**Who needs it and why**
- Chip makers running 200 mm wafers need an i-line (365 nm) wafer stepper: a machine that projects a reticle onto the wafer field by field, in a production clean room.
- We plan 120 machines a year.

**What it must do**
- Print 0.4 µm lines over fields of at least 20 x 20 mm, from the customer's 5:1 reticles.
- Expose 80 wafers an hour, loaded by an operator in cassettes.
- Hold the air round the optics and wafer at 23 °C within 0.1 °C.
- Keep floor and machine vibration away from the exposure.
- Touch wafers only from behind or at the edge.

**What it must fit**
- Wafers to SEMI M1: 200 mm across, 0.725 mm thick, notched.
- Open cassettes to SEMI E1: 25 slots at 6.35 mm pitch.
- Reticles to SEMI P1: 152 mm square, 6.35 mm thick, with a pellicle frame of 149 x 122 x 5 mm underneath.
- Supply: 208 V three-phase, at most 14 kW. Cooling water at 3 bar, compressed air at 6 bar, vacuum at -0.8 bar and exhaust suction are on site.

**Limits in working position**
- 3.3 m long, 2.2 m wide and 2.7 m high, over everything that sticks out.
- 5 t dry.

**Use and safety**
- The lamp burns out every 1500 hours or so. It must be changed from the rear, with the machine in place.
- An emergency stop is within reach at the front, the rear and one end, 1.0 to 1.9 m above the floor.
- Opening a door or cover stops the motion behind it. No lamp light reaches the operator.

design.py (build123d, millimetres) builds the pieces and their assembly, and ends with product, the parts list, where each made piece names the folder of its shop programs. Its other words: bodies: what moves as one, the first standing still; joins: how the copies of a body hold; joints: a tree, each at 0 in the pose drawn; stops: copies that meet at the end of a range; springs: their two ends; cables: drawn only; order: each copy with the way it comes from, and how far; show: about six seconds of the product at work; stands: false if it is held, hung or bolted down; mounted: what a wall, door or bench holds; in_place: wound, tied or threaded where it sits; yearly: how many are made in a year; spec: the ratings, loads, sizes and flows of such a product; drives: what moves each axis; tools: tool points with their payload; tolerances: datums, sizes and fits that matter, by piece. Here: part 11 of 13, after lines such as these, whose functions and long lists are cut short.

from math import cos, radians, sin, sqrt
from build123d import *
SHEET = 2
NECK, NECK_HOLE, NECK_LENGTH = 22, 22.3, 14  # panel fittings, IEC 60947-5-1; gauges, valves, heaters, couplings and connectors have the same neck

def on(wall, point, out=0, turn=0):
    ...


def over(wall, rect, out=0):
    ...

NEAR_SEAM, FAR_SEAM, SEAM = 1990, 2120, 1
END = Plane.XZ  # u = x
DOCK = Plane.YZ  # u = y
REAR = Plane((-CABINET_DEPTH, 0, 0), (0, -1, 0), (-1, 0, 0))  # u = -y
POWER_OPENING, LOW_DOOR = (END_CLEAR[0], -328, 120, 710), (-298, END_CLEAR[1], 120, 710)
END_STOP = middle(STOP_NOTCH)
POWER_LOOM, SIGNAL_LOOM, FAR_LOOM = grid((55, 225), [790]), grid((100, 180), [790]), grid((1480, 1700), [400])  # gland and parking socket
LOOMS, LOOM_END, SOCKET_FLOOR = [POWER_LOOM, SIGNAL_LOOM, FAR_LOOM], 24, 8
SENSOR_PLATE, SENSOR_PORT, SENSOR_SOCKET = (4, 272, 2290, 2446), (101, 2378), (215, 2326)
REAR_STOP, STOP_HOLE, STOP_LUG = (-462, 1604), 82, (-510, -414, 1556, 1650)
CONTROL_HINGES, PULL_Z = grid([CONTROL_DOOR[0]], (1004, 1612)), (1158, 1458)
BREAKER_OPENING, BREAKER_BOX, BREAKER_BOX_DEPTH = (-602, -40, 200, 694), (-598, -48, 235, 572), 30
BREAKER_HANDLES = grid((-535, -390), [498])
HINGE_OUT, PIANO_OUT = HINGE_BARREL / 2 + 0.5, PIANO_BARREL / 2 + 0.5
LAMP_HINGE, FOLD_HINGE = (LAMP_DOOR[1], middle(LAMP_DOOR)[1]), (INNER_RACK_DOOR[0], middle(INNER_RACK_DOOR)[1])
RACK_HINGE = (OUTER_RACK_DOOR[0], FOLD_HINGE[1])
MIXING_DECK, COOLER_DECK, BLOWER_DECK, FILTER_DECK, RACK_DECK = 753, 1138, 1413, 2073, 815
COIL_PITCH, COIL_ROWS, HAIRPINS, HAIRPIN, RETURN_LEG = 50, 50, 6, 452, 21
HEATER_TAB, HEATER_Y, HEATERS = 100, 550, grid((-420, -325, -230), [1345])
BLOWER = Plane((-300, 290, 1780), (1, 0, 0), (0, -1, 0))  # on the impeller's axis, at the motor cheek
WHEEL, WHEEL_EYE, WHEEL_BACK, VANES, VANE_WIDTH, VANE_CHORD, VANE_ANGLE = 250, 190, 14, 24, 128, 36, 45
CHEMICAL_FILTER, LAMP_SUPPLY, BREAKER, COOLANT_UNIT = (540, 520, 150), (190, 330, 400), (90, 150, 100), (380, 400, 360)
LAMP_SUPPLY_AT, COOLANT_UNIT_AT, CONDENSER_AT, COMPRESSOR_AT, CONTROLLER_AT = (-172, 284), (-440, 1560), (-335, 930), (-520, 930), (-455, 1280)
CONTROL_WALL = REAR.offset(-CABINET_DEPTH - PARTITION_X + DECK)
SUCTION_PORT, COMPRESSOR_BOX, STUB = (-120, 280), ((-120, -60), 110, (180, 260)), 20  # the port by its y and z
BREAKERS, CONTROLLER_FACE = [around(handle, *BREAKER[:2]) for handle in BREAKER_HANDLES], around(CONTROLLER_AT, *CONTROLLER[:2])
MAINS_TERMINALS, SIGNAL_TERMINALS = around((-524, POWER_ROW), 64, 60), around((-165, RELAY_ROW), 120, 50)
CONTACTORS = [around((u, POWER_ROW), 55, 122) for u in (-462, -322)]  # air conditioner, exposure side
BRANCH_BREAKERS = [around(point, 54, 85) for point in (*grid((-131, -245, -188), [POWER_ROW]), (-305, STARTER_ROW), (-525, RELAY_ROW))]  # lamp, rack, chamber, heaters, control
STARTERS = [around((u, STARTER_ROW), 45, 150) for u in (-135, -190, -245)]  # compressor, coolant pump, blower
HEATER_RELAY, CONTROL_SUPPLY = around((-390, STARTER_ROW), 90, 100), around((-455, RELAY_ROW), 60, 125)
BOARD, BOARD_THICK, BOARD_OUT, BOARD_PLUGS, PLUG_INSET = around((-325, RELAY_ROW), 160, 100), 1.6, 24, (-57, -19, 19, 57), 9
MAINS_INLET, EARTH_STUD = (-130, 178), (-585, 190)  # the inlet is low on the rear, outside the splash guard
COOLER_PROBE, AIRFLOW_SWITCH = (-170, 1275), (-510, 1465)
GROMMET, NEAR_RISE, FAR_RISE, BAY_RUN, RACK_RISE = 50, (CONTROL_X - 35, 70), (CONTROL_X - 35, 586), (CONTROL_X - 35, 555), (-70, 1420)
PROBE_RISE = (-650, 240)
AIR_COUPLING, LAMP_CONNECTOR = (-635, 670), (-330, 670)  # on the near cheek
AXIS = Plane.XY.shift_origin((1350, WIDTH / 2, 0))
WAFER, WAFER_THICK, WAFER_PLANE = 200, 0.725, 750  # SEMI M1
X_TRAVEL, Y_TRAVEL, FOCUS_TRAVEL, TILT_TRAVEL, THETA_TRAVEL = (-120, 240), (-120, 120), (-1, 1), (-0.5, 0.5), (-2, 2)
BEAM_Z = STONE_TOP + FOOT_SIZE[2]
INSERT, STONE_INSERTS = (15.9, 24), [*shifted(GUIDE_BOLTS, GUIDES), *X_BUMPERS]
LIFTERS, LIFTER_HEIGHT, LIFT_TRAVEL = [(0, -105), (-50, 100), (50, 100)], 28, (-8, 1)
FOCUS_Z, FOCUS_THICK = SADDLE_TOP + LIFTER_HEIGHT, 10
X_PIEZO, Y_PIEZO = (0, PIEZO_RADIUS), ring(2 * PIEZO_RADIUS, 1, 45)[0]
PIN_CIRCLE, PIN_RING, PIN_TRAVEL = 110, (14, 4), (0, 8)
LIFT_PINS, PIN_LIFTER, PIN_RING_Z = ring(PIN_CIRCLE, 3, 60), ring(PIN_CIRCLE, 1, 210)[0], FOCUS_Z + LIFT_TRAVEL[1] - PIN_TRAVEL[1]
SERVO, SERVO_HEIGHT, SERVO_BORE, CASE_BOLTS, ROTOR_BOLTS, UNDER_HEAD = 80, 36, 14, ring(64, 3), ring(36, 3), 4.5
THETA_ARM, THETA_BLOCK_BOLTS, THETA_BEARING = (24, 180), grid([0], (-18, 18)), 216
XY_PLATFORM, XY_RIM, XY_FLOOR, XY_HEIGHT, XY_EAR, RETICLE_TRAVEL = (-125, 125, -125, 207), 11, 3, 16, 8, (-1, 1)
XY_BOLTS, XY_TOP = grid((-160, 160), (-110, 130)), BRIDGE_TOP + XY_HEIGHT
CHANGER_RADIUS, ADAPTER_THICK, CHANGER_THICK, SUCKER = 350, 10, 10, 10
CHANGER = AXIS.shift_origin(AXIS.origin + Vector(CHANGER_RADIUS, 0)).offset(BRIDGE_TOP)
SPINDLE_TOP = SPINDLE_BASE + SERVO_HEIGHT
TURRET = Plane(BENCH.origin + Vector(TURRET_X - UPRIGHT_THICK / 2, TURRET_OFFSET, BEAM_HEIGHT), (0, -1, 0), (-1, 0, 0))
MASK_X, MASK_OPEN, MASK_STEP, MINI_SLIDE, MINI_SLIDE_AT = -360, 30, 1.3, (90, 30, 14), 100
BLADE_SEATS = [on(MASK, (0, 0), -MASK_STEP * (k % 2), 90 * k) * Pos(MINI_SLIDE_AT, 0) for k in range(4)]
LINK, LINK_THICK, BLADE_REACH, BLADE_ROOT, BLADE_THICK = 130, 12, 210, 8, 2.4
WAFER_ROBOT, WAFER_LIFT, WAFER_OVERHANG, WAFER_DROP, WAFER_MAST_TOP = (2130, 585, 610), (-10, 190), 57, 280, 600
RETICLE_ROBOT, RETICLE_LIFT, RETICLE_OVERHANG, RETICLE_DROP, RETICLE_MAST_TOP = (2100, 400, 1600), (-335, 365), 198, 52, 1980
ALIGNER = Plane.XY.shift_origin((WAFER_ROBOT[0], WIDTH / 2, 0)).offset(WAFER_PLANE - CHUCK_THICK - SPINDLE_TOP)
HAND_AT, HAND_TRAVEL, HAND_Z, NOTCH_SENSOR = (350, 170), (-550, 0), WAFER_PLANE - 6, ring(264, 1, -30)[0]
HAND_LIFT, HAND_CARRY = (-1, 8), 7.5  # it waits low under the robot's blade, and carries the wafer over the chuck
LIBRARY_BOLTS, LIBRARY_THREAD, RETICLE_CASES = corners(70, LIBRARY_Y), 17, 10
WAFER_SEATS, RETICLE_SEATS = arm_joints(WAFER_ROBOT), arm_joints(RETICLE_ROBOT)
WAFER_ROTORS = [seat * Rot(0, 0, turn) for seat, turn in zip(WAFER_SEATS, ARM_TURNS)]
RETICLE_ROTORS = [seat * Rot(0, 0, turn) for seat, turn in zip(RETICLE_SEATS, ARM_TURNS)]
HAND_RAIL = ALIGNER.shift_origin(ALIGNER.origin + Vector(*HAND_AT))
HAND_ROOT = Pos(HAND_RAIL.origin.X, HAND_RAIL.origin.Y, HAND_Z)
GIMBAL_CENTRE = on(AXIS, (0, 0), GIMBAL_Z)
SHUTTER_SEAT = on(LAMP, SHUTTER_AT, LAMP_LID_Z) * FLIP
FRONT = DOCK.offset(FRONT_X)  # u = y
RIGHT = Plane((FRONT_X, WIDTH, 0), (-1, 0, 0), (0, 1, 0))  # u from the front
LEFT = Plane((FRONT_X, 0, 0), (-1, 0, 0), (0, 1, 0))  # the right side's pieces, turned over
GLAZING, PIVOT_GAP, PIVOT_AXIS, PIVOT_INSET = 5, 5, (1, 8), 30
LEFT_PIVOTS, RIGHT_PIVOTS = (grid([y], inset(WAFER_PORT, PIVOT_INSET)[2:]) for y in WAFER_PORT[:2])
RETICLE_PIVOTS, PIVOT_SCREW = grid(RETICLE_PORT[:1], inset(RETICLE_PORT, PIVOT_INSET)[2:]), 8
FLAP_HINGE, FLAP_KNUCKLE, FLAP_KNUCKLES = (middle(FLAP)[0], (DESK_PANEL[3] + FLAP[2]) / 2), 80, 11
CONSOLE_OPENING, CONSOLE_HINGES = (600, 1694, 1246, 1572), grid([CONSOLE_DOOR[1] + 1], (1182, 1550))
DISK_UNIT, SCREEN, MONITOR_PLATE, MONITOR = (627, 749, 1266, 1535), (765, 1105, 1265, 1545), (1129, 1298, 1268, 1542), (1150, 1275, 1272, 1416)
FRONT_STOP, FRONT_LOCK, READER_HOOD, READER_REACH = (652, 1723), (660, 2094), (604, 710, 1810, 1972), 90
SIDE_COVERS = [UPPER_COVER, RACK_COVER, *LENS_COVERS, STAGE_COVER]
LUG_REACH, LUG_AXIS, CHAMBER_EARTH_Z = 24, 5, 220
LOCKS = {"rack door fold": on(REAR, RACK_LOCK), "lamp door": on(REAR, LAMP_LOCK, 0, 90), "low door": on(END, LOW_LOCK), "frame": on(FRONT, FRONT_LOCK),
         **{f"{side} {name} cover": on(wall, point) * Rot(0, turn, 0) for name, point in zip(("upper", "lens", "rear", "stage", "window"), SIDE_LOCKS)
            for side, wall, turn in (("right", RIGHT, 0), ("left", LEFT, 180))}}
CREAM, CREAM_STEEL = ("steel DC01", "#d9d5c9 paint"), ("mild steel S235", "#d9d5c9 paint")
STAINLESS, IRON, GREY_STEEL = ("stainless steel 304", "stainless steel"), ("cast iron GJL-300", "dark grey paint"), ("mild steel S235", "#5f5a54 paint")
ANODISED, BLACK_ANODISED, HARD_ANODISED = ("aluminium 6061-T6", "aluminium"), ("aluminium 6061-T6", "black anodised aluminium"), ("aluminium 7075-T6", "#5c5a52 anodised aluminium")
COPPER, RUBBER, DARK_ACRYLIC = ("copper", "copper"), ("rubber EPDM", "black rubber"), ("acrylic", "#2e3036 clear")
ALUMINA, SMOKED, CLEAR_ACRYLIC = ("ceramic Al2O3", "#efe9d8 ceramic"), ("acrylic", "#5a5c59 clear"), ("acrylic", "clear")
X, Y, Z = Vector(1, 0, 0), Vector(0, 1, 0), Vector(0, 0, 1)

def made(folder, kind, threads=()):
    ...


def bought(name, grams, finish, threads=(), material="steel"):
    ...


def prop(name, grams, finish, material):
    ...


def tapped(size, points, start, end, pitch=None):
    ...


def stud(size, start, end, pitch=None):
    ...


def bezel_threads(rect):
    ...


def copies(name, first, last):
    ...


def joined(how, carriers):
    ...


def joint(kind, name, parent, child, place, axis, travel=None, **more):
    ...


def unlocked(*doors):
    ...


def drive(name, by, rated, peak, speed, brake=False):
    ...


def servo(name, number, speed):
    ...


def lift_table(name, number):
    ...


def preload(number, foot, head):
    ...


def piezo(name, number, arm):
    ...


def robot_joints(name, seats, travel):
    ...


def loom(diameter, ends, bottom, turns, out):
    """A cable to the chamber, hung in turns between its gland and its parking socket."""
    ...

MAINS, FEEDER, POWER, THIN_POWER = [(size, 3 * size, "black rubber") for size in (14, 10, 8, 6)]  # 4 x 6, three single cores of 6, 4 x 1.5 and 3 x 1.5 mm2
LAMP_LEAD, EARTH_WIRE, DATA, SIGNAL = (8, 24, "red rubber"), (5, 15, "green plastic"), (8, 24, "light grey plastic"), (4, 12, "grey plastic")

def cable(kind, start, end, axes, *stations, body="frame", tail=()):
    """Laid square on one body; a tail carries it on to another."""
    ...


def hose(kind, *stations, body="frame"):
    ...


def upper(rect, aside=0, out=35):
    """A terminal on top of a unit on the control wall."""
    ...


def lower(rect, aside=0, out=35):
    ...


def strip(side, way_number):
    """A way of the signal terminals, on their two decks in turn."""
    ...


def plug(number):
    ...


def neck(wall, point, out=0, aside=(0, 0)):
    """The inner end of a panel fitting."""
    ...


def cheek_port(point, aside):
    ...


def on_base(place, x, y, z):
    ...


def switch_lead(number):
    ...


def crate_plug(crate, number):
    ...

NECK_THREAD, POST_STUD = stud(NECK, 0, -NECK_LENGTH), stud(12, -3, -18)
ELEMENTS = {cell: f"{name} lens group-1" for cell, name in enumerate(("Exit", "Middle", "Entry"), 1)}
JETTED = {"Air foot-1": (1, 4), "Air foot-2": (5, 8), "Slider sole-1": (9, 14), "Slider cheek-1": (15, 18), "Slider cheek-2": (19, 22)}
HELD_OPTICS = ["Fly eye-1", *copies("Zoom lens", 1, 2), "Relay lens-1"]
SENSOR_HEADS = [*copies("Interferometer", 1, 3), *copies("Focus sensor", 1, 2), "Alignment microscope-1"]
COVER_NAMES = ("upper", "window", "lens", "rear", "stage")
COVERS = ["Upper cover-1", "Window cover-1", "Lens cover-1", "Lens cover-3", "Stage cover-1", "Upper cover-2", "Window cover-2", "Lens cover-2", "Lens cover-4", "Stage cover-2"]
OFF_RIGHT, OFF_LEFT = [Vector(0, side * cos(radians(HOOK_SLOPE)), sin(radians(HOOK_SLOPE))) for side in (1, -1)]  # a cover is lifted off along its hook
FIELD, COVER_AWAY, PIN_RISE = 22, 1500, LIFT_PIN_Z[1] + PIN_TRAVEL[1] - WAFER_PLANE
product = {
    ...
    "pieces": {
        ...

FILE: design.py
        "Ceiling plenum": made("ceiling_plenum", CREAM),
        "Roof hood": made("roof_hood", CREAM),
        "Far roof hood": made("far_roof_hood", CREAM),
        "Desk panel": made("desk_panel", CREAM),
        "Panel stud": {"bought": "STUD M4x10", "finish": "#d9d5c9 paint"},
        "Keyboard flap": made("keyboard_flap", CREAM_STEEL),
        "Torque hinge frame leaf": bought("weld-on continuous torque hinge 12 N m with 90 degree stop", 330, "#d9d5c9 paint"),
        "Torque hinge flap leaf": bought("weld-on continuous torque hinge 12 N m with 90 degree stop", 240, "#d9d5c9 paint"),
        "Keyboard": bought("keyboard 5 V, on adhesive pads", 800, "light grey plastic", material="ABS"),
        "Stud nut": {"bought": "ISO4032 M4"},
        "Ceiling filter": bought("ULPA filter 1175 x 575 x 66", 7000, "white paint", material="aluminium"),
        "Library side": made("library_side", ANODISED),
        "Library top": made("library_top", ANODISED),
        "Disk unit": bought("disk drive unit 12 V 15 W", 1500, "#c4c3bd plastic", bezel_threads(DISK_UNIT)),
        "Touch screen": bought("14 inch touch display 24 V 30 W", 3000, "#ecebe6 plastic", bezel_threads(SCREEN)),
        "Screen glass": bought("14 inch touch display 24 V 30 W", 330, "#4b5663 plastic", material="glass"),
        "Monitor plate": made("monitor_plate", ("steel DC01", "#b9b9b8 paint")),
        "Alignment monitor": bought("5 inch video monitor 12 V 15 W", 1940, "black plastic", bezel_threads(MONITOR)),
        "Key plate": made("key_plate", ("steel DC01", "#6c6e6a paint")),
        "Red key": bought("lit push button 22, red, 24 V", 25, "#a3161c plastic", NECK_THREAD, "PC"),
        "Green key": bought("lit push button 22, green, 24 V", 25, "#1c8a4a plastic", NECK_THREAD, "PC"),
        "White key": bought("snap-in lit push button 24 x 18, white, 24 V", 12, "white plastic", material="PC"),
        "Joystick": bought("two-axis joystick 22, 5 V", 60, "light grey plastic", NECK_THREAD, "PC"),
        "Buzzer": bought("snap-in panel buzzer 24 V", 30, "black plastic", material="PC"),
        "Code reader": bought("reticle bar code reader 5 V", 700, "#ecebe6 plastic", NECK_THREAD, "ABS"),
        "Amplifier crate": bought("servo amplifier crate, 36 axes, 48 V 1.2 kW, with fan and exhaust stub 75", 21000, "zinc steel"),
        "Pneumatic unit": bought("valve manifold, 12 solenoid valves 24 V", 6500, "dark grey paint"),
        "Console computer": bought("workstation 208 V 150 W, with fan and exhaust stub 50", 7000, "grey paint"),
        "Wafer door": made("wafer_door", SMOKED),
        "Pivot post": bought("clip-on pivot hinge for 5 mm glazing", 25, "#d9d5c9 paint", tapped(4, [(-PIVOT_SCREW, 0)], 0, 6)),
        "Pivot clip": bought("clip-on pivot hinge for 5 mm glazing", 25, "#d9d5c9 paint"),
        "Door grip": made("door_grip", STAINLESS),
        "Reticle door": made("reticle_door", SMOKED),
        "Kick panel": made("kick_panel", CREAM),
        "Upper panel": made("upper_panel", CREAM),
        "Reticle case": prop("reticle case, 6 inch", 350, "#6f8499 plastic", "PC"),
        "Library window": made("library_window", SMOKED),
        "Side hatch": made("side_hatch", CREAM),
        "Cover hook": made("cover_hook", CREAM),
        "Upper cover": made("upper_cover", CREAM),
        "Lens cover": made("lens_cover", CREAM),
        "Stage cover": made("stage_cover", CREAM),
        "Window cover": made("window_cover", CREAM),
        "Side pane": made("side_pane", CLEAR_ACRYLIC),
        "Back panel": made("back_panel", CREAM),
        "Stage plenum": made("stage_plenum", CREAM),
        "Supply trunk": made("supply_trunk", CREAM),
        "Branch inlet": made("branch_inlet", CREAM),
        "Exhaust box": made("exhaust_box", CREAM),
        "Gap cover": made("gap_cover", CREAM),
        "Lamp boot": made("lamp_boot", RUBBER),
        "Stage filter": bought("ULPA filter 610 x 457 x 66", 3200, "white paint", material="aluminium"),
        "Loom socket": bought("circular panel connector M22", 35, "black plastic", NECK_THREAD, "PA6"),
        "Multi coupling": bought("self-sealing multi-tube panel coupling M22", 140, "stainless steel", NECK_THREAD),
        "Power connector": bought("panel power connector, 4 poles, 2 pilot contacts and earth, 208 V 50 A", 90, "black plastic", NECK_THREAD, "PA6"),
        "Mounting rail": bought("top-hat rail 35 x 7.5 x 460", 160, "zinc steel"),
        "Mains terminals": bought("rail terminal block, 3 poles and earth, 16 mm2, 208 V 76 A", 190, "grey plastic", material="PA6"),
        "Contactor": bought("contactor, 3 poles, 208 V 40 A, coil 24 V", 850, "dark grey plastic", material="PA6"),
        "Branch breaker": bought("miniature circuit breaker, 3 poles, 208 V 16 A", 360, "white plastic", material="PA6"),
        "Motor starter": bought("direct starter with contactor and overload trip, 208 V 12 A, coil 24 V", 900, "light grey plastic", material="PA6"),
        "Heater relay": bought("solid-state relay on heat sink, 3 poles, 208 V 20 A", 750, "black plastic", material="PA6"),
        "Control supply": bought("rail power supply 208 V to 24 V, 240 W", 900, "aluminium", material="aluminium"),
        "Signal terminals": bought("double-deck rail terminal strip, 20 ways, 24 V", 260, "grey plastic", material="PA6"),
        "Board carrier": bought("snap-in rail carrier for a card 160 x 100", 110, "#2f7a4a plastic", material="PA6"),
        "Interlock board": made("interlock_board", ("FR4", "green plastic")),
        "Earth stud": bought("earth stud M6 with serrated lock washer, ring lug and nut", 14, "brass", stud(6, 0, -8), "brass"),
        "Grommet": bought("silicone grommet 50 for walls to 3", 8, "black rubber", material="silicone"),
        "Airflow switch": bought("air pressure switch 50 to 500 Pa, 24 V", 110, "grey plastic", stud(6, 0, -8), "PA6"),
        "Pressure switch": bought("high and low refrigerant pressure switch with hand reset, 24 V", 500, "grey paint", stud(6, 0, -8)),
        "Hour meter": bought("hour meter 24 V", 90, "black plastic", stud(6, 0, -8), "ABS"),
        "Door strike": bought("clip-on strike plate for 5 mm glazing", 5, "blackened steel"),
        "Door switch": bought("magnet catch with interlock reed switch, 24 V, stud M4", 22, "black plastic", stud(4, 0, -6), "PA6"),
        "Key interface": bought("input and output module, 64 ways, 24 V 5 W", 600, "zinc steel"),
    },
    "bodies": {
        "frame": [],
        "lamp door": ["Piano hinge door leaf-1", "Lamp door-1", "Flush latch-3", "Key lock-2", "Vent guard-1"],
        "control door": ["Control door-1", "Hinge door leaf-1", "Hinge door leaf-2", "Door pull-1"],
        "blower": ["Blower motor shaft-1", "Impeller hub-1", "Impeller back-1", *copies("Impeller vane", 1, VANES), "Impeller shroud-2", "Impeller shroud-1", "Hub washer-1", "Screw M8x30-5"],
        "rack door": ["Outer rack door-1", "Slim hinge frame leaf-2", "Slim hinge door leaf-1", "Flush latch-2", "Sight pane-1"],
        "rack door fold": ["Slim hinge door leaf-2", "Inner rack door-1", "Flush latch-1", "Key lock-1"],
        "end stop button": ["Stop button-1"],
        "rear stop button": ["Stop button-2"],
        "chamber breaker": ["Breaker handle-1"],
        "main breaker": ["Breaker handle-2"],
        "low door": [*copies("Panel screw", 175, 180), "Flush latch-4", "Flush latch-5", "Key lock-3", "Low door-1", "Cover hook-11", "Door grille-1", "Switch pane-1"],
        "x beam": ["Stage junction-1", "Stage junction-2", *copies("Screw M6x20", 9, 12), "Stage bumper-5", "Stage bumper-6", "Air foot-1", "Air foot-2", *copies("Restrictor", 1, 8), "Stage beam-1", "Motor track-7", "Motor track-8", "Motor forcer-1", "Motor forcer-2", "Forcer bracket-1", "Forcer bracket-2", *copies("Screw M6x80", 1, 4)],
        "y slider": ["Stage junction-3", "Slider sole-1", "Slider cheek-1", "Slider cheek-2", "Motor forcer-3", "Slider saddle-1", *copies("Screw M6x110", 1, 4), "Screw M6x20-13", "Screw M6x20-14", *copies("Lifter case", 1, 4), *copies("Restrictor", 9, 22)],
        "lift pins": ["Lifter ram-4", "Pin ring-1", "Screw M4x12-85", *copies("Lift pin", 1, 3)],
        "focus plate": [*copies("Lifter ram", 1, 3), *copies("Screw M4x12", 4, 6), *copies("Flexure half", 3, 4), "Piezo case-2", "Focus plate-1"],
        "wafer table": ["Wafer table-1", "Servo case-1", *copies("Screw M4x12", 1, 3), "Piezo tip-1", "Bar mirror-1", "Bar mirror-2", "Stage mark-1", *copies("Flexure half", 5, 6)],
        "chuck": ["Servo rotor-1", *copies("Screw M4x12", 7, 9), "Wafer chuck-1"],
        "gimbal": ["Gimbal ring-1", *copies("Flexure half", 1, 2), *copies("Flexure half", 7, 8), "Piezo case-1", "Piezo tip-2"],
        "wafer": ["Wafer-1"],
        "reticle x frame": ["Reticle x frame-1"],
        "reticle y frame": ["Reticle y frame-1", "Theta block-1", "Theta block-2", "Piezo case-3", *copies("Screw M4x12", 10, 11), *copies("Screw M4x12", 80, 81)],
        "reticle table": ["Theta ring-1", "Piezo tip-3", "Reticle table-1", "Reticle chuck-1", *copies("Screw M4x12", 12, 14), "Reticle-1"],
        "changer head": ["Lift table ram-1", "Servo case-2", *copies("Screw M4x12", 15, 18), "Screw M4x12-82", "Servo adapter-1"],
        "changer arm": ["Servo rotor-2", *copies("Screw M4x12", 19, 21), "Changer arm-1", "Hand valve-1", *copies("Vacuum pad", 1, 8)],
        "turret": [*copies("Panel screw", 189, 191), "Servo rotor-3", "Aperture turret-1"],
        "blade 1": ["Panel screw-192", "Panel screw-193", "Blade carriage-1", "Masking blade-1"],
        "blade 2": ["Panel screw-194", "Panel screw-195", "Blade carriage-2", "Masking blade-2"],
        "blade 3": ["Panel screw-196", "Panel screw-197", "Blade carriage-3", "Masking blade-3"],
        "blade 4": ["Panel screw-198", "Panel screw-199", "Blade carriage-4", "Masking blade-4"],
        "shutter": [*copies("Panel screw", 203, 205), "Servo rotor-4", "Shutter vane-1"],
        "wafer carriage": [*copies("Screw M6x20", 40, 43), "Servo case-5", *copies("Screw M4x12", 33, 35), "Actuator carriage-1", "Wafer lift bracket-1"],
        "wafer upper arm": ["Servo case-6", "Servo rotor-5", *copies("Screw M4x12", 36, 41), "Arm link-1"],
        "wafer forearm": ["Servo case-7", "Servo rotor-6", *copies("Screw M4x12", 42, 47), "Arm link-2"],
        "wafer blade": ["Servo rotor-7", *copies("Screw M4x12", 48, 50), "Wafer blade-1", "Wafer blade foil-1"],
        "reticle carriage": [*copies("Screw M6x20", 48, 51), "Servo case-8", *copies("Screw M4x12", 51, 53), "Actuator carriage-2", "Reticle lift bracket-1"],
        "reticle upper arm": ["Servo case-9", "Servo rotor-8", *copies("Screw M4x12", 54, 59), "Arm link-3"],
        "reticle forearm": ["Servo case-10", "Servo rotor-9", *copies("Screw M4x12", 60, 65), "Arm link-4"],
        "reticle blade": ["Servo rotor-10", *copies("Screw M4x12", 66, 68), "Reticle blade-1", "Reticle blade foil-1"],
        "aligner head": ["Lift table ram-2", "Servo case-11", *copies("Screw M4x12", 69, 72), "Screw M4x12-83", "Servo adapter-2"],
        "aligner chuck": ["Servo rotor-11", *copies("Screw M4x12", 73, 75), "Aligner chuck-1"],
        "hand carriage": ["Actuator carriage-3", "Hand riser-1", "Lift table case-3", *copies("Screw M6x20", 56, 57), *copies("Screw M6x20", 78, 79)],
        "hand": ["Lift table ram-3", "Send in hand-1", "Hand foil-1", "Screw M4x12-76", "Screw M4x12-84"],
        "console door": ["Console door-1", "Hinge door leaf-3", "Hinge door leaf-4"],
        "keyboard flap": ["Flush latch-6", "Keyboard flap-1", "Torque hinge flap leaf-1", "Keyboard-1"],
        "front stop button": ["Stop button-3"],
        "left wafer door": ["Wafer door-1", "Pivot clip-1", "Pivot clip-2", "Door grip-1", "Door strike-1", "Door strike-2"],
        "right wafer door": ["Wafer door-2", "Pivot clip-3", "Pivot clip-4", "Door grip-2", "Door strike-3", "Door strike-4"],
        "reticle door": ["Pivot clip-5", "Pivot clip-6", "Door grip-3", "Reticle door-1", "Door strike-5"],
        "right upper cover": ["Cover hook-1", "Flush latch-7", "Flush latch-8", "Key lock-5", "Upper cover-1"],
        "left upper cover": ["Cover hook-6", "Flush latch-9", "Flush latch-10", "Key lock-6", "Upper cover-2"],
        "right lens cover": ["Cover hook-3", "Flush latch-11", "Flush latch-12", "Key lock-7", "Lens cover-1"],
        "left lens cover": ["Cover hook-8", "Flush latch-13", "Flush latch-14", "Key lock-8", "Lens cover-2"],
        "right rear cover": ["Cover hook-4", "Flush latch-15", "Flush latch-16", "Key lock-9", "Lens cover-3"],
        "left rear cover": ["Cover hook-9", "Flush latch-17", "Flush latch-18", "Key lock-10", "Lens cover-4"],
        "right stage cover": ["Cover hook-5", "Flush latch-19", "Flush latch-20", "Key lock-11", "Stage cover-1"],
        "left stage cover": ["Cover hook-10", "Flush latch-21", "Flush latch-22", "Key lock-12", "Stage cover-2"],
        "right window cover": ["Cover hook-2", "Flush latch-23", "Flush latch-24", "Key lock-13", "Window cover-1", "Side pane-1"],
        "left window cover": ["Cover hook-7", "Flush latch-25", "Flush latch-26", "Key lock-14", "Window cover-2", "Side pane-2"],
        **{f"{door} lock": [f"Lock cam-{k}"] for k, door in enumerate(LOCKS, 1)},
    },
    # Sheet laps are spot welded, corners and collars TIG welded and dressed. The screws of the blower and of all moving parts are set with thread locker.
    # Push buttons and the knobs of valves, regulators and switchgear are one piece with their cases
    "joins": [
        *joined("weld", {
            "Cabinet base-1": [*copies("Sole plate", 8, 11), *copies("Near post", 1, 4), *copies("Far post", 1, 4), "Return riser-1", "Breaker plate-1", "Bay skin-1", "Rear seat frame-1"],
            "Near post-1": ["Cross rail-1", "Cross rail-3", "Cross rail-5", "Near ceiling-1", "Rear seat frame-1"],
            "Near post-2": ["Cross rail-2", "Cross rail-4", "Cross rail-6", "Near skin-1", "Rear seat frame-1"],
            "Near post-3": ["Cross rail-1", "Blower deck-1", "Near ceiling-1", "Rear seat frame-1"],
            "Near post-4": ["Cooler deck-1", "Blower deck-1", "Near ceiling-1", "Near skin-1"],
            "Far post-1": ["Rack deck-1", "Far ceiling-1", "Far skin-1"],
            "Far post-2": ["Rack deck-1", "Far ceiling-1", "Rear seat frame-1"],
            "Far post-3": ["Rack deck-1", "Far ceiling-1", "Far skin-1", "Far seat frame-1"],
            "Far post-4": ["Rack deck-1", "Far ceiling-1", "Rear seat frame-1", "Far seat frame-1"],
            "Return riser-1": ["Cross rail-2", "Mixing deck-1", "Near skin-1"],
            "Breaker plate-1": ["Mixing deck-1"],
            "Cross rail-1": ["Mixing deck-1", "Rear seat frame-1"],
            "Cross rail-2": ["Mixing deck-1", "Near skin-1"],
            "Mixing deck-1": ["Partition-1", "Port bay-1", "Near skin-1"],
            "Partition-1": [*copies("Cross rail", 3, 6), "Cooler deck-1", "Blower deck-1", "Near ceiling-1", "Near skin-1"],
            "Cross rail-3": ["Cooler deck-1", "Rear seat frame-1"],
            "Cross rail-4": ["Cooler deck-1", "Near skin-1"],
            "Blower deck-1": ["Near skin-1"],
            "Cross rail-5": ["Rear seat frame-1"],
            "Cross rail-6": ["Near skin-1"],
            "Near ceiling-1": ["Near skin-1", "Rear seat frame-1", "Blower flange-2"],
            "Rack deck-1": [*copies("Rack upright", 1, 4), "Far skin-1", "Far seat frame-1"],
            "Far ceiling-1": ["Far skin-1", "Rear seat frame-1"],
            "Near skin-1": ["Return duct-1", "Bay skin-1", "Rear frame-1", "Collar 75-1", "Collar 100-1", "Collar 150-1", "Port box-1", "Branch box-1", "Branch box side-1"],
            "Far skin-1": ["Bay skin-1", "Far seat frame-1", "Rear frame-1", "Shelf-1", "Duct box wall-1", "Duct box floor-1", "Duct box lid-1"],
            "Return duct-1": ["Far skin-1", "Bay skin-1"],
            "Bay skin-1": ["Return manifold-1"],
            "Rear seat frame-1": ["Rear frame-1", "Near skin-1", "Far seat frame-1", "Far skin-1", "Gauge bay-1"],
            "Port bay-1": ["Rear seat frame-1"],
            "Rear frame-1": ["Piano hinge frame leaf-1", "Hinge frame leaf-1", "Hinge frame leaf-2", "Slim hinge frame leaf-1"],
            "Return manifold-1": copies("Collar 125", 1, 3),
            "Port box-1": ["Collar 100-2", "Collar 38-1", "Collar 50-1"],
            "Branch box-1": ["Branch box side-1"],
            "Branch box side-1": ["Collar 100-3", "Collar 100-4"],
            "Duct box wall-1": ["Duct box floor-1", "Duct box lid-1"],
            "Duct box lid-1": ["Collar 125-4", "Collar 125-5", "Collar 38-2"],
            "Piano hinge door leaf-1": ["Lamp door-1"],
            "Control door-1": ["Hinge door leaf-1", "Hinge door leaf-2", "Door pull-1"],
            "Scroll motor cheek-1": ["Scroll wrapper-1", "Blower flange-1"],
            "Scroll wrapper-1": ["Scroll inlet cheek-1"],
            "Scroll inlet cheek-1": ["Blower flange-1"],
            "Impeller hub-1": ["Impeller back-1"],
            "Impeller back-1": copies("Impeller vane", 1, VANES),
            "Impeller shroud-1": copies("Impeller vane", 1, VANES),
            "Impeller shroud-2": copies("Impeller vane", 1, VANES),
            "Rack side-1": ["Rack duct-1", "Rack duct lid-1"],
            "Rack duct-1": ["Rack duct lid-1"],
            "Outer rack door-1": ["Slim hinge frame leaf-2", "Slim hinge door leaf-1"],
            "Slim hinge door leaf-2": ["Inner rack door-1"],
            "Near top floor-1": ["Rear top seat frame-1", "Near top skin-1"],
            "Rear top seat frame-1": ["Far top floor-1", "Filter deck-1", "Near top skin-1", "Far top skin-1", "Cross duct-1", "Rear top frame-1", "Cabinet roof-1"],
            "Far top floor-1": ["Far top skin-1", "Lamp air plate-1"],
            "Filter deck-1": ["Near top skin-1"],
            "Near top skin-1": ["Cross duct-1", "Rear top frame-1", "Cabinet roof-1", "Near ledge-1"],
            "Far top skin-1": ["Lamp air plate-1", "Rear top frame-1", "Far ledge-1"],
            "Rear top frame-1": ["Cabinet roof-1"],
            "Near outlet plate-1": ["Long collar 125-1", "Long collar 125-2"],
            "Far outlet plate-1": ["Collar 150-2", "Collar 150-3"],
            "Breaker cover-1": ["Breaker hood-1"],
            "Exhaust panel-1": ["Collar 150-4"],
            "Cheek cover-1": ["Collar 50-2"],
            **{f"Long beam-{side}": [*copies("Cross beam", 1, 4), *copies("Outrigger", side, 4)[::2], *copies("Pedestal pad", side, 10)[::2], "Floor pan-1"] for side in (1, 2)},
            "Wafer mast-1": ["Long beam-1"],
            "Reticle mast-1": ["Outrigger-1"],
            "Outrigger-3": ["Table leg-1"],
            "Cross beam-3": ["Table leg-3"],
            "Cross beam-4": ["Table leg-4", "Table leg-2", "Sole plate-7"],
            "Table leg-3": ["Aligner table-1"],
            "Table leg-4": ["Aligner table-1"],
            "Table leg-1": ["Cassette table-1"],
            "Table leg-2": ["Cassette table-1"],
            "Lamp house floor-1": ["Lamp house wall-1", "Lamp house side-1"],
            "Lamp house wall-1": ["Lamp house side-1", "Ellipse shelf-1", "Lamp house lid-1"],
            "Lamp house side-1": ["Collar 100-9", "Ellipse shelf-1", "Lamp house lid-1"],
            "Pillar-1": ["Side girder-1", "Side girder-3", "Front girder-1", "Sole plate-5", "Library deck-1", "Front seat frame-1", "Side seat frame-2"],
            "Pillar-2": ["Side girder-2", "Side girder-4", "Front girder-1", "Sole plate-6", "Hinge frame leaf-3", "Hinge frame leaf-4", "Front seat frame-1", "Side seat frame-1"],
            "Side girder-1": ["Rear post-1", "Sole plate-1", "Sole plate-3", "Side seat frame-2"],
            "Side girder-2": ["Rear post-2", "Sole plate-2", "Sole plate-4", "Side seat frame-1"],
            "Side girder-3": ["Rear post-1", "Cross girder-2", "Side seat frame-2", "Chamber roof-1"],
            "Side girder-4": ["Rear post-2", "Cross girder-2", "Side seat frame-1", "Chamber roof-1"],
            "Rear post-1": ["Cross girder-1", "Side seat frame-2"],
            "Rear post-2": ["Cross girder-1", "Side seat frame-1"],
            "Cross girder-1": ["Chamber roof-1"],
            "Cross girder-2": ["Chamber roof-1", "Loader plenum-1"],
            "Front girder-1": ["Library post-1", "Library post-2", "Front seat frame-1"],
            "Library post-1": ["Library deck-1", "Front seat frame-1"],
            "Library post-2": ["Front seat frame-1"],
            "Side seat frame-1": ["Front side frame-1", *copies("Side shelf", 1, 3)],
            "Side seat frame-2": ["Front side frame-2"],
            **dict.fromkeys(copies("Cross rail", 7, 8), ["Side girder-2", "Side seat frame-1", *copies("Side shelf", 1, 3)]),
            "Front side frame-1": ["Chamber roof-1"],
            "Front side frame-2": ["Chamber roof-1"],
            "Library deck-1": ["Front seat frame-1"],
            "Front seat frame-1": ["Console plate-1", "Keyboard well-1", "Fascia-1"],
            "Fascia-1": ["Chamber roof-1"],
            "Console door-1": ["Hinge door leaf-3", "Hinge door leaf-4"],
            "Chamber roof-1": ["Ceiling plenum-1", "Ceiling plenum-2", "Loader plenum-1", "Roof hood-1", "Far roof hood-1"],
            "Roof hood-1": ["Collar 125-6", "Collar 125-7"],
            "Far roof hood-1": ["Collar 150-5", "Collar 150-6"],
            "Desk panel-1": ["Torque hinge frame leaf-1"],
            "Keyboard flap-1": ["Torque hinge flap leaf-1"],
            "Back panel-1": [*copies("Collar 125", 8, 10), "Stage plenum-1", "Supply trunk-1", "Exhaust box-1", "Collar 150-7", "Collar 100-6", "Collar 75-3", "Collar 50-3"],
            "Supply trunk-1": ["Stage plenum-1", "Collar 75-2", "Collar 100-5"],
            "Branch inlet-1": ["Stage plenum-1", "Collar 100-7", "Collar 100-8"],
            "Exhaust box-1": ["Collar 125-11", "Collar 125-12"],
            "Collar 75-4": ["Lamp house floor-1", "Light trap-1"],
            **{cover: [f"Cover hook-{k}"] for k, cover in enumerate(COVERS, 1)},
            "Instrument hanger-5": ["Rear seat frame-1", "Near post-3"],
            "Drain pan-1": ["Drain spigot-2", *copies("Corner bar", 1, 4)],
            "Ceiling plenum-1": copies("Corner bar", 5, 8),
            "Ceiling plenum-2": copies("Corner bar", 9, 12),
            "Loader plenum-1": copies("Corner bar", 13, 16),
            **dict.fromkeys(copies("Library post", 3, 5), ["Mixing deck-1"]),
            "Stage duct-1": ["Near skin-1", "Near ceiling-1"],
            "Stage duct neck-1": ["Near top floor-1", "Filter deck-1"],
            "Exhaust riser-1": ["Exhaust collector-1", "Exhaust branch-1", "Rack deck-1", "Far ceiling-1"],
            "Exhaust collector-1": ["Far skin-1"],
            "Lamp duct-1": ["Far top floor-1", "Lamp air plate-1", "Exhaust bulkhead-1"],
            "Exhaust bulkhead-1": ["Far top floor-1"],
            "Instrument hanger-1": ["Bay skin-1"],
            "Instrument hanger-2": ["Rack deck-1"],
            "Instrument hanger-3": ["Rack deck-1"],
            "Instrument hanger-4": ["Rear seat frame-1"],
            "Vent guard-1": ["Lamp door-1"],
            "Drain spigot-1": ["Drain pan-1"],
            **dict.fromkeys(["Cross girder-3", "Far post-5", "Far post-6", "Stud nut-13", "Stud nut-14"], ["Back panel-1"]),
            "Collar 75-5": ["Mixing deck-1"],
            "Low door-1": ["Cover hook-11"],
            "Collar 100-10": ["Lamp air plate-1"],
            "Collar 50-4": ["Lamp house lid-1", "Collar 50-5"],
            **{f"Cable trough-{k}": [seat] for k, seat in enumerate(("Partition-1", "Partition-1", "Floor pan-1", "Front girder-1", "Side girder-2", "Floor pan-1"), 1)},
        }),
        # The refrigerant circuit is silver-brazed by torch, under nitrogen
        *joined("solder", {
            **{f"Return bend-{k}": copies("Cooler tube", k, k + 1) for k in range(1, HAIRPINS)},
            "Discharge pipe-1": ["Compressor-1", "Condenser-1"],
            "Liquid pipe-1": ["Condenser-1", "Filter drier-1"],
            "Liquid riser-1": ["Filter drier-1", "Expansion valve-1"],
            "Expansion valve-1": ["Cooler tube-1"],
            "Suction elbow-1": [f"Cooler tube-{HAIRPINS}", "Suction riser-1"],
            "Suction pipe-1": ["Suction riser-1", "Compressor-1"],
        }),
        # Vacuum holds the reticle on its chuck as well
        *joined("rests", {
            "Collar 75-5": ["Fresh air filter-1"],
            **dict.fromkeys(copies("Library post", 3, 5), ["Drain pan-1"]),
            "Cassette table-1": ["Wafer cassette-1", "Wafer cassette-2"],
            "Reticle chuck-1": ["Reticle-1"],
            "Reticle case-11": ["Reticle-2"],
            "Wafer cassette-2": copies("Wafer", 2, 3),
            **dict.fromkeys(copies("Library side", 1, 2), copies("Reticle case", 1, RETICLE_CASES + 1)),
        }),
        # The tubes are expanded into fins and end plates
        *joined("crimp", {
            "Cooler fins-1": copies("Cooler tube", 1, HAIRPINS),
            "Cooler end plate-1": copies("Cooler tube", 1, HAIRPINS),
            "Cooler end plate-2": copies("Cooler tube", 1, HAIRPINS),
        }),
        # Optics are cemented; flexure pivots and bearing rings are set with retaining compound; panes, seals, lagging, grips, keyboard and foil elbow are taped; each piezo tip is bonded by a flexure
        *joined("glue", {
            "Wafer blade-1": ["Wafer blade foil-1"],
            "Reticle blade-1": ["Reticle blade foil-1"],
            "Send in hand-1": ["Hand foil-1"],
            "Near skin-1": ["Dock seal-1"],
            "Far skin-1": ["Dock seal-2"],
            "Rack duct lid-1": ["Foil elbow-1"],
            **{carrier: copies("Restrictor", *numbers) for carrier, numbers in JETTED.items()},
            "Collar 100-9": ["Lamp exhaust-1"],
            "Suction lagging-1": ["Mixing deck-1"],
            "Suction lagging-2": ["Suction pipe-1"],
            "Outer rack door-1": ["Sight pane-1"],
            "Chiller panel-1": ["Sight pane-2"],
            "Cable panel-1": ["Cable curtain-1"],
            "Back panel-1": ["Lamp boot-1", "Lamp boot-2"],
            "Low door-1": ["Switch pane-1"],
            "Stage stone-1": copies("Stone insert", 1, len(STONE_INSERTS)),
            "Stage beam-1": copies("Motor track", 7, 8),
            "Wafer table-1": ["Piezo tip-1", "Bar mirror-1", "Bar mirror-2", *copies("Flexure half", 5, 6)],
            "Gimbal ring-1": ["Piezo tip-2", *copies("Flexure half", 1, 2), *copies("Flexure half", 7, 8)],
            "Focus plate-1": copies("Flexure half", 3, 4),
            "Aperture stop-1": [ELEMENTS[1]],
            **{f"Lens cell-{cell}": [element] for cell, element in ELEMENTS.items()},
            "Reticle table-1": ["Piezo tip-3", "Theta ring-1"],
            "Mirror housing-1": ["Fold mirror-1"],
            "Mirror housing-2": ["Fold mirror-2"],
            **{f"Optic holder-{k}": [glass] for k, glass in enumerate(HELD_OPTICS, 1)},
            "Keyboard flap-1": ["Keyboard-1"],
            "Touch screen-1": ["Screen glass-1"],
            "Wafer door-1": ["Door grip-1"],
            "Wafer door-2": ["Door grip-2"],
            "Reticle door-1": ["Door grip-3"],
            "Window cover-1": ["Side pane-1"],
            "Window cover-2": ["Side pane-2"],
        }),
        *joined("snap", {
            "Mounting rail-1": ["Mains terminals-1", "Contactor-1", "Contactor-2", *copies("Branch breaker", 1, 3)],
            "Mounting rail-2": [*copies("Motor starter", 1, 3), "Branch breaker-4", "Heater relay-1"],
            "Mounting rail-3": ["Branch breaker-5", "Control supply-1", "Board carrier-1", "Signal terminals-1"],
            "Board carrier-1": ["Interlock board-1"],
            "Lamp door-1": ["Flush latch-3", "Key lock-2"],
            "Outer rack door-1": ["Flush latch-2"],
            "Inner rack door-1": ["Flush latch-1", "Key lock-1"],
            "Low door-1": ["Flush latch-4", "Flush latch-5", "Key lock-3"],
            "Keyboard flap-1": ["Flush latch-6"],
            "Upper cover-1": ["Flush latch-7", "Flush latch-8", "Key lock-5"],
            "Upper cover-2": ["Flush latch-9", "Flush latch-10", "Key lock-6"],
            "Lens cover-1": ["Flush latch-11", "Flush latch-12", "Key lock-7"],
            "Lens cover-2": ["Flush latch-13", "Flush latch-14", "Key lock-8"],
            "Lens cover-3": ["Flush latch-15", "Flush latch-16", "Key lock-9"],
            "Lens cover-4": ["Flush latch-17", "Flush latch-18", "Key lock-10"],
            "Stage cover-1": ["Flush latch-19", "Flush latch-20", "Key lock-11"],
            "Stage cover-2": ["Flush latch-21", "Flush latch-22", "Key lock-12"],
            "Window cover-1": ["Flush latch-23", "Flush latch-24", "Key lock-13"],
            "Window cover-2": ["Flush latch-25", "Flush latch-26", "Key lock-14"],
            "Fascia-1": ["Key lock-4"],
            "Key plate-1": ["Buzzer-1", *copies("White key", 1, 10)],
            "Monitor plate-1": ["White key-11"],
        }),
        *joined("press", {
            "Desk panel-1": copies("Panel stud", 1, 4),
            "Kick panel-1": copies("Panel stud", 5, 8),
            "Upper panel-1": copies("Panel stud", 9, 12),
        }),
        *joined("clamp", {
            "Wafer door-1": ["Pivot clip-1", "Pivot clip-2", "Door strike-1", "Door strike-2"],
            "Wafer door-2": ["Pivot clip-3", "Pivot clip-4", "Door strike-3", "Door strike-4"],
            "Reticle door-1": ["Pivot clip-5", "Pivot clip-6", "Door strike-5"],
            **{f"Sensor post-{k}": [head] for k, head in enumerate(SENSOR_HEADS, 1)},
        }),
    ],
    "joints": [
        # Beam and slider float on the stone, held down by their weight and by vacuum; the slider comes off only with the beam
        # The second yaw guide and the cheeks are set to their air gap on feeler foil before their screws are tightened.
        joint("slide", "stage x", "frame", "x beam", on(AXIS, (0, 0), BEAM_Z), X, X_TRAVEL, lifts_off=True),
        joint("slide", "stage y", "x beam", "y slider", on(AXIS, (0, 0), BEAM_Z), Y, Y_TRAVEL, lifts_off=True),
        joint("slide", "focus", "y slider", "focus plate", on(AXIS, LIFTERS[0], FOCUS_Z), Z, FOCUS_TRAVEL),
        joint("slide", "pin lift", "y slider", "lift pins", on(AXIS, PIN_LIFTER, PIN_RING_Z), Z, PIN_TRAVEL),
        joint("hinge", "tilt x", "focus plate", "gimbal", GIMBAL_CENTRE, X, TILT_TRAVEL),
        joint("hinge", "tilt y", "gimbal", "wafer table", GIMBAL_CENTRE, Y, TILT_TRAVEL),
        joint("hinge", "chuck theta", "wafer table", "chuck", GIMBAL_CENTRE, Z, THETA_TRAVEL),
        joint("slide", "wafer off chuck", "chuck", "wafer", on(AXIS, (0, 0), WAFER_PLANE), Z, (0, PIN_RISE), loose=True),  # vacuum holds it while it is exposed
        joint("slide", "reticle x", "frame", "reticle x frame", on(AXIS, (0, 0), XY_TOP), X, RETICLE_TRAVEL),
        joint("slide", "reticle y", "reticle x frame", "reticle y frame", on(AXIS, (0, 0), XY_TOP), Y, RETICLE_TRAVEL),
        joint("hinge", "reticle theta", "reticle y frame", "reticle table", on(AXIS, (0, 0), XY_TOP), Z, TILT_TRAVEL),
        joint("slide", "changer lift", "frame", "changer head", CHANGER.location, Z, LIFT_TRAVEL),
        joint("hinge", "changer turn", "changer head", "changer arm", CHANGER.location, Z, (-90, 90)),
        joint("hinge", "shutter", "frame", "shutter", SHUTTER_SEAT, Z),
        joint("hinge", "turret", "frame", "turret", TURRET.location, X),
        *[joint("slide", f"blade {k}", "frame", f"blade {k}", seat, -seat.x_axis.direction, (0, MASK_OPEN)) for k, seat in enumerate(BLADE_SEATS, 1)],
        *robot_joints("wafer", WAFER_SEATS, WAFER_LIFT),
        *robot_joints("reticle", RETICLE_SEATS, RETICLE_LIFT),
        joint("slide", "aligner lift", "frame", "aligner head", ALIGNER.location, Z, LIFT_TRAVEL),
        joint("hinge", "aligner turn", "aligner head", "aligner chuck", ALIGNER.location, Z),
        joint("slide", "send in", "frame", "hand carriage", HAND_RAIL.location, X, HAND_TRAVEL, after={"aligner lift": LIFT_TRAVEL[0]}),
        joint("slide", "hand lift", "hand carriage", "hand", HAND_ROOT, Z, HAND_LIFT),
        joint("hinge", "blower", "frame", "blower", BLOWER.location, -Y),
        joint("hinge", "lamp door", "frame", "lamp door", on(REAR, LAMP_HINGE, PIANO_OUT), Z, (0, 174), after=unlocked("lamp door")),
        joint("hinge", "rack door", "frame", "rack door", on(REAR, RACK_HINGE, HINGE_OUT), -Z, (0, 187), after=unlocked("lamp door", "rack door fold")),
        joint("hinge", "rack door fold", "rack door", "rack door fold", on(REAR, FOLD_HINGE, HINGE_OUT), -Z, (0, 170), after=unlocked("lamp door", "rack door fold")),
        joint("hinge", "control door", "frame", "control door", on(REAR, CONTROL_HINGES[0], HINGE_OUT), -Z, (0, 160)),
        joint("slide", "low door", "frame", "low door", over(END, LOW_DOOR), OFF_LEFT, (0, 150), loose=True, after=unlocked("low door")),
        *[joint("slide", f"{side} {name} cover", "frame", f"{side} {name} cover", over(wall, rect), way, (0, COVER_AWAY), loose=True, after=unlocked(f"{side} {name} cover"))
          for side, wall, way in (("right", RIGHT, OFF_RIGHT), ("left", LEFT, OFF_LEFT)) for name, rect in zip(COVER_NAMES, SIDE_COVERS)],
        *[joint("hinge", f"{door} lock", door, f"{door} lock", place, place.z_axis.direction, (0, 90), holds_by=[f"Key lock-{k}", f"Lock cam-{k}"])
          for k, (door, place) in enumerate(LOCKS.items(), 1)],

        joint("hinge", "console door", "frame", "console door", on(FRONT, CONSOLE_HINGES[0], HINGE_OUT), Z, (0, 185)),
        joint("hinge", "left wafer door", "frame", "left wafer door", on(FRONT, LEFT_PIVOTS[0], PIVOT_AXIS[1]) * Pos(PIVOT_AXIS[0], 0), -Z, (0, 100)),
        joint("hinge", "right wafer door", "frame", "right wafer door", on(FRONT, RIGHT_PIVOTS[0], PIVOT_AXIS[1]) * Pos(-PIVOT_AXIS[0], 0), Z, (0, 100)),
        joint("hinge", "reticle door", "frame", "reticle door", on(FRONT, RETICLE_PIVOTS[0], PIVOT_AXIS[1]) * Pos(PIVOT_AXIS[0], 0), -Z, (0, 100)),
        joint("hinge", "keyboard flap", "frame", "keyboard flap", on(FRONT, FLAP_HINGE, HINGE_OUT), Y, (0, 90), holds_by=["Torque hinge frame leaf-1", "Torque hinge flap leaf-1"]),
        joint("hinge", "chamber breaker", "frame", "chamber breaker", on(REAR, BREAKER_HANDLES[0], BREAKER_BOX_DEPTH), -X, (0, 90), holds_by=["Breaker escutcheon-1", "Breaker handle-1"]),
        joint("hinge", "main breaker", "frame", "main breaker", on(REAR, BREAKER_HANDLES[1], BREAKER_BOX_DEPTH), -X, (0, 90), holds_by=["Breaker escutcheon-2", "Breaker handle-2"]),
        joint("slide", "end stop button", "frame", "end stop button", on(END, END_STOP), Y, (0, 5)),
        joint("slide", "rear stop button", "frame", "rear stop button", on(REAR, REAR_STOP), X, (0, 5)),
        joint("slide", "front stop button", "frame", "front stop button", on(FRONT, FRONT_STOP), -X, (0, 5)),
    ],
    "stops": [
        {"joint": "stage x", "at": X_TRAVEL[0], "between": ["Air foot-1", "Stage bumper-1"]},
        {"joint": "stage x", "at": X_TRAVEL[1], "between": ["Air foot-1", "Stage bumper-3"]},
        {"joint": "stage y", "at": Y_TRAVEL[0], "between": ["Slider saddle-1", "Stage bumper-5"]},
        {"joint": "stage y", "at": Y_TRAVEL[1], "between": ["Slider saddle-1", "Stage bumper-6"]},
        {"joint": "keyboard flap", "at": 90, "between": ["Torque hinge flap leaf-1", "Torque hinge frame leaf-1"]},
    ],
    "springs": [preload(1, "gimbal", "wafer table"), preload(2, "focus plate", "gimbal"), preload(3, "reticle table", "reticle y frame")],
    "drives": [
        drive("stage x", ["Motor track-1", "Motor forcer-1"], 240, 700, 300),  # with the second motor at the far end of the beam
        drive("stage y", ["Motor track-7", "Motor forcer-3"], 100, 300, 300),
        drive("focus", ["Lifter case-1", "Lifter ram-1"], 50 * len(LIFTERS), 110 * len(LIFTERS), 20),  # all three lifters together
        drive("pin lift", ["Lifter case-4", "Lifter ram-4"], 50, 110, 20),
        piezo("tilt y", 1, Y_PIEZO[0]),
        piezo("tilt x", 2, X_PIEZO[1]),
        drive("reticle x", ["Reticle stage base-1", "Reticle x frame-1"], 50, 50, 2),
        drive("reticle y", ["Reticle x frame-1", "Reticle y frame-1"], 50, 50, 2),
        piezo("reticle theta", 3, THETA_ARM[1]),
        servo("chuck theta", 1, 10),
        lift_table("changer lift", 1),
        servo("changer turn", 2, 90),
        servo("turret", 3, 180),
        servo("shutter", 4, 1800),
        *[drive(f"blade {k}", [f"Blade slide-{k}", f"Blade carriage-{k}"], 20, 40, 100) for k in range(1, 5)],
        drive("wafer lift", ["Wafer lift rail-1", "Actuator carriage-1"], 350, 900, 200, brake=True),  # 0.32 N m on a lead of 5
        servo("wafer shoulder", 5, 180),
        servo("wafer elbow", 6, 360),
        servo("wafer wrist", 7, 180),
        drive("reticle lift", ["Reticle lift rail-1", "Actuator carriage-2"], 350, 900, 200, brake=True),
        servo("reticle shoulder", 8, 180),
        servo("reticle elbow", 9, 360),
        servo("reticle wrist", 10, 180),
        lift_table("aligner lift", 2),
        servo("aligner turn", 11, 360),
        drive("send in", ["Hand rail-1", "Actuator carriage-3"], 175, 450, 500, brake=True),  # lead 10
        lift_table("hand lift", 3),
        drive("blower", ["Blower motor-1", "Blower motor shaft-1"], 5, 12, 17100),
    ],
    "tools": [
        {"on": "Wafer chuck-1", "at": list(on(AXIS, (0, 0), WAFER_PLANE).position), "payload_kg": 0.06},
        {"on": "Wafer blade-1", "at": list((WAFER_ROTORS[2] * Pos(BLADE_REACH, 0, SERVO_HEIGHT + BLADE_THICK)).position), "payload_kg": 0.06},
        {"on": "Send in hand-1", "at": [ALIGNER.origin.X, ALIGNER.origin.Y, HAND_Z + BLADE_THICK], "payload_kg": 0.06},
        {"on": "Reticle blade-1", "at": list((RETICLE_ROTORS[2] * Pos(BLADE_REACH, 0, SERVO_HEIGHT + BLADE_THICK)).position), "payload_kg": 0.35},
        {"on": "Changer arm-1", "at": list(on(CHANGER, (0, -CHANGER_RADIUS), SPINDLE_TOP).position), "payload_kg": 0.35},
    ],
    # Earth: the protective cores of the power loom and of the lamp cable bond the chamber's frame and the lamp house, each at a stud of its own. Body and loaders carry 48 V at most.
    # Chamber breaker, first contactor: starters of compressor (1.5 kW, 6 A), coolant pump (200 W) and blower (1.5 kW, 6 A); 16 A branch and relay of three heaters (1 kW each).
    # Chamber breaker, ahead of the contactor: control supply, 24 V 10 A, for the interlock board and the temperature controller.
    # Temperature controller: reads the cooler probe, the outlet probe and the sensor socket; switches the starters and the heater relay.
    # Main breaker, second contactor, 16 A branches: lamp supply (2.2 kW; 27 V 75 A to the lamp connector), card crates (3 x 400 W), power loom (amplifier crate 1.2 kW, computer).
    # Interlock board: three stop buttons in series drop both contactors until the reset key is pressed; the cabinet's three door switches and those of ten side covers and
    # the low door drop the enable of amplifiers and lamp. The four front doors' switches end at the amplifier crate, which closes the shutter and drops its own enable; the lamp burns on while cassettes are changed.
    # The lamp cover's switch (by the lamp cable), the lamp house's cut-out and its draught switch drop the lamp;
    # the pressure switch and the airflow switch drop compressor and heaters. The chamber's part of these loops goes by the signal loom.
    # Amplifier crate, 48 V: linear motors, servos, ball screw axes with their brakes, piezo screws; 24 V: the three focus lifters and the pins' own, blade slides, valves and sensors.
    # Computer: disk unit, touch screen, monitor, code reader, keyboard, and the keys by their interface. Data loom: card crates to amplifiers, interferometers and cameras.
    # Exposure body: one cable from the amplifier crate to each drive and sensor. The stage's go by the rolling loops to the junctions on beam and slider.
    # The limit switches in the six bumpers drop the enable of the stage's amplifiers. Above 0.4 m/s by the Hall sensors, or with a beam lost, the amplifiers short the coils, and so brake the stage.
    # Pneumatic unit: air at 5 bar to the four isolators and the air bearings; steady vacuum to the bearings' preload; switched vacuum, each by a tube of its own, to the three chucks,
    # the blades, the hand and the changer. Coolant: all three forcers.
    "cables": [
        loom(16, POWER_LOOM, 350, 2, 66),
        loom(10, SIGNAL_LOOM, 400, 1, 50),
        loom(16, FAR_LOOM, 130, 2, 66),
        # Mains: inlet, terminals, breakers, contactors and branch breakers
        cable(MAINS, neck(REAR, MAINS_INLET), lower(MAINS_TERMINALS), "xyz"),
        cable(EARTH_WIRE, lower(MAINS_TERMINALS, 24, 24), on(CONTROL_WALL, EARTH_STUD, LUG_AXIS).position + LUG_REACH * Z, "zyxyxz", 232, 505, -625),
        cable(FEEDER, upper(MAINS_TERMINALS, 16), upper(BREAKERS[0], -30), "zyzyz", 355, 640, 615),
        cable(FEEDER, upper(MAINS_TERMINALS, -16), upper(BREAKERS[1]), "zyzyz", 360, 320, 615),
        *[hose(FEEDER, (lower(breaker, 0, 70), -Z), (upper(contactor, 0, 70), -Z)) for breaker, contactor in zip(BREAKERS, CONTACTORS)],
        cable(FEEDER, lower(CONTACTORS[1]), lower(BRANCH_BREAKERS[1]), "zyz", 185),
        cable(POWER, lower(BRANCH_BREAKERS[1], 10, 20), lower(BRANCH_BREAKERS[2], 0, 20), "zyz", 205),
        cable(POWER, lower(BRANCH_BREAKERS[2], 10), lower(BRANCH_BREAKERS[0]), "zyz", 205),
        cable(FEEDER, lower(CONTACTORS[0]), upper(STARTERS[0], -15), "zyzyzyz", 174, 85, 1640, 15, 1710),
        cable(POWER, upper(STARTERS[0], -10, 60), upper(STARTERS[1], 0, 60), "zyz", 1690),
        cable(POWER, upper(STARTERS[1], -10), upper(STARTERS[2]), "zyz", 1690),
        cable(POWER, upper(STARTERS[2], 0, 20), upper(BRANCH_BREAKERS[3], 0, 20), "zyz", 1690),
        cable(THIN_POWER, lower(BREAKERS[0], 30, 20), upper(BRANCH_BREAKERS[4]), "zyxzxyzyz", 395, 640, -540, 715, 600, 1910),
        cable(THIN_POWER, lower(BRANCH_BREAKERS[4]), lower(CONTROL_SUPPLY), "zyz", 1750),
        # Compressor, coolant pump, blower and heaters
        cable(POWER, lower(STARTERS[0]), on_base(COMPRESSOR_AT, -105, 0, COMPRESSOR_BOX[2][1]), "zxyxzyzyxzxyz", 1470, -660, 85, -610, 760, 595, 560, 660, -560, 390),
        cable(THIN_POWER, on_base(COOLANT_UNIT_AT, 140, 100, 158), lower(STARTERS[1]), "zyxyxzyzxzyzxyxz", 550, 1270, -580, 680, -395, 245, 640, 385, -585, 535, 590, 1470, -640),
        cable(POWER, lower(STARTERS[2]), on(BLOWER, (105, -45), -105).position, "zyxyz", 1470, 340),
        cable(POWER, lower(BRANCH_BREAKERS[3]), lower(HEATER_RELAY, -30, 70), "zxyxzxz", 1505, -645, -580, 1455),
        cable(THIN_POWER, lower(HEATER_RELAY, -10, 70), neck(END, HEATERS[0], -HEATER_Y), "zyzxyxy", 1455, 285, -550, 590),
        cable(THIN_POWER, lower(HEATER_RELAY, 10, 70), neck(END, HEATERS[1], -HEATER_Y), "zxyzxzyxzy", 1500, -570, 280, 1350, -530, 1400, 590),
        cable(THIN_POWER, lower(HEATER_RELAY, 30, 70), neck(END, HEATERS[2], -HEATER_Y), "zyxyzxzyxzxy", 1495, 380, -575, 290, 1355, -535, 1395, 595, -330),
        # Lamp supply, card crates and the three looms
        cable(POWER, upper(BRANCH_BREAKERS[0]), on_base(LAMP_SUPPLY_AT, -LAMP_SUPPLY[0] / 2, -125, 30), "zxyxzyx", 355, -645, 55, -550),
        cable(LAMP_LEAD, on_base(LAMP_SUPPLY_AT, -LAMP_SUPPLY[0] / 2, 145, 370), cheek_port(LAMP_CONNECTOR, (5, 0)), "xzy"),
        cable(LAMP_LEAD, on_base(LAMP_SUPPLY_AT, -LAMP_SUPPLY[0] / 2, 125, 370), cheek_port(LAMP_CONNECTOR, (-5, 0)), "xzy"),
        cable(SIGNAL, crate_plug(0, 5), on_base(LAMP_SUPPLY_AT, -LAMP_SUPPLY[0] / 2, 145, 30), "xyzxzxyzyxyzxyx", -185, 1410, 955, -85, 800, -595, 1260, 555, 685, -555, 655, -290),
        cable(POWER, upper(BRANCH_BREAKERS[1]), crate_plug(0, 0), "zxyxyzyzyxzx", 360, -655, 310, -605, 635, 550, 1260, 800, -80),
        *[cable(kind, crate_plug(k, row + 1), crate_plug(k + 1, row), "xzx", RACK_RISE[0] - 15) for k in (0, 1) for kind, row in ((POWER, 0), (DATA, 2))],
        cable(DATA, crate_plug(0, 2), neck(DOCK, FAR_LOOM[0]), "xzyzyx", -70, 820, 1400),
        cable(POWER, upper(BRANCH_BREAKERS[2]), neck(DOCK, POWER_LOOM[0]), "zxyxyzyxyx", 355, -645, 140, -585, 80, 135, -535),
        cable(DATA, strip(lower, 0), neck(DOCK, SIGNAL_LOOM[0]), "zyzyxyxzyzx", 1755, 60, 800, 135, -530, 50, -45, 850),
        # 24 V: interlock board, coils and temperature controller
        cable(SIGNAL, upper(CONTROL_SUPPLY, -15), plug(1), "zyxzxz", 1925, -625, 1775),
        cable(SIGNAL, upper(CONTROL_SUPPLY, 15), upper(CONTROLLER_FACE, 90, 20), "zxyxzyz", 1980, -625, 575, 1410),
        cable(SIGNAL, plug(2), upper(CONTACTORS[1], -18, 20), "zyzyxzxyxz", 1755, 600, 710, 630, -655, 370, -610),
        cable(SIGNAL, upper(CONTACTORS[1], 18, 20), upper(CONTACTORS[0], -18, 20), "zyz", 365),
        cable(SIGNAL, plug(3), strip(lower, 11), "zxyxz", 1775, -635),
        cable(SIGNAL, plug(4), upper(CONTROLLER_FACE, -90, 10), "zyzxyxyz", 1750, 580, 1420, -620, 550),
        *[cable(SIGNAL, plug(8 - k), strip(upper, 11 - k), "zyz", BOARD[3] + 20 + 5 * k) for k in range(4)],
        cable(SIGNAL, upper(CONTROLLER_FACE, -80, 10), lower(STARTERS[0], 15, 20), "zxyxz", 1420, -610),
        cable(SIGNAL, upper(CONTROLLER_FACE, -70, 10), lower(STARTERS[1], 15, 20), "zxyxz", 1415, -610),
        cable(SIGNAL, upper(CONTROLLER_FACE, -60, 10), lower(STARTERS[2], 15, 20), "zxyxz", 1410, -610),
        cable(SIGNAL, upper(CONTROLLER_FACE, -20, 70), upper(HEATER_RELAY, 30, 70), "zyzyz", 1410, 465, 1655),
        cable(SIGNAL, lower(CONTROLLER_FACE, -90, 10), on(CONTROL_WALL, COOLER_PROBE, 5).position, "zyzxyx", 1155, 200, -605),
        cable(SIGNAL, lower(CONTROLLER_FACE, 80, 10), (*PROBE_RISE, NEAR_SEAM - LOOM_END), "zxyzxyxz", 1155, -605, 565, 1945, -570),
        hose(SIGNAL, ((*PROBE_RISE, NEAR_SEAM + NECK_LENGTH), Z), ((*PROBE_RISE, FILTER_DECK - NECK_LENGTH), Z)),
        *[cable(SIGNAL, Vector(*PROBE_RISE, FILTER_DECK + LOOM_END) + side * X, neck(DOCK, port, SHEET), "zyxyzx", FILTER_DECK + 45, 12 + side, -40 - side) for port, side in ((SENSOR_PORT, 3), (SENSOR_SOCKET, -3))],
        # Stop, door and plant loops, hour meter, and the enable line to the card crates
        cable(SIGNAL, strip(lower, 1), neck(END, END_STOP, -SHEET), "zyzyxzyxzy", 1760, 90, 1340, 265, -550, 1145, 40),
        cable(SIGNAL, strip(lower, 10), neck(REAR, REAR_STOP, -SHEET), "zyzx", 1755),
        cable(SIGNAL, strip(lower, 2), switch_lead(0), "zyzyzyzyzyxzxzx", 1750, 455, 1600, 600, 710, 640, 550, 670, 585, -625, 630, -595),
        cable(SIGNAL, strip(lower, 3), switch_lead(1), "zxyxyzyxzxyxzyx", 1760, -570, 560, -600, 595, 625, 635, -545, 550, -590, 1260, -630),
        cable(SIGNAL, strip(lower, 4), switch_lead(2), "zxyxzyzx", 1790, -615, 85, -575, 1160),
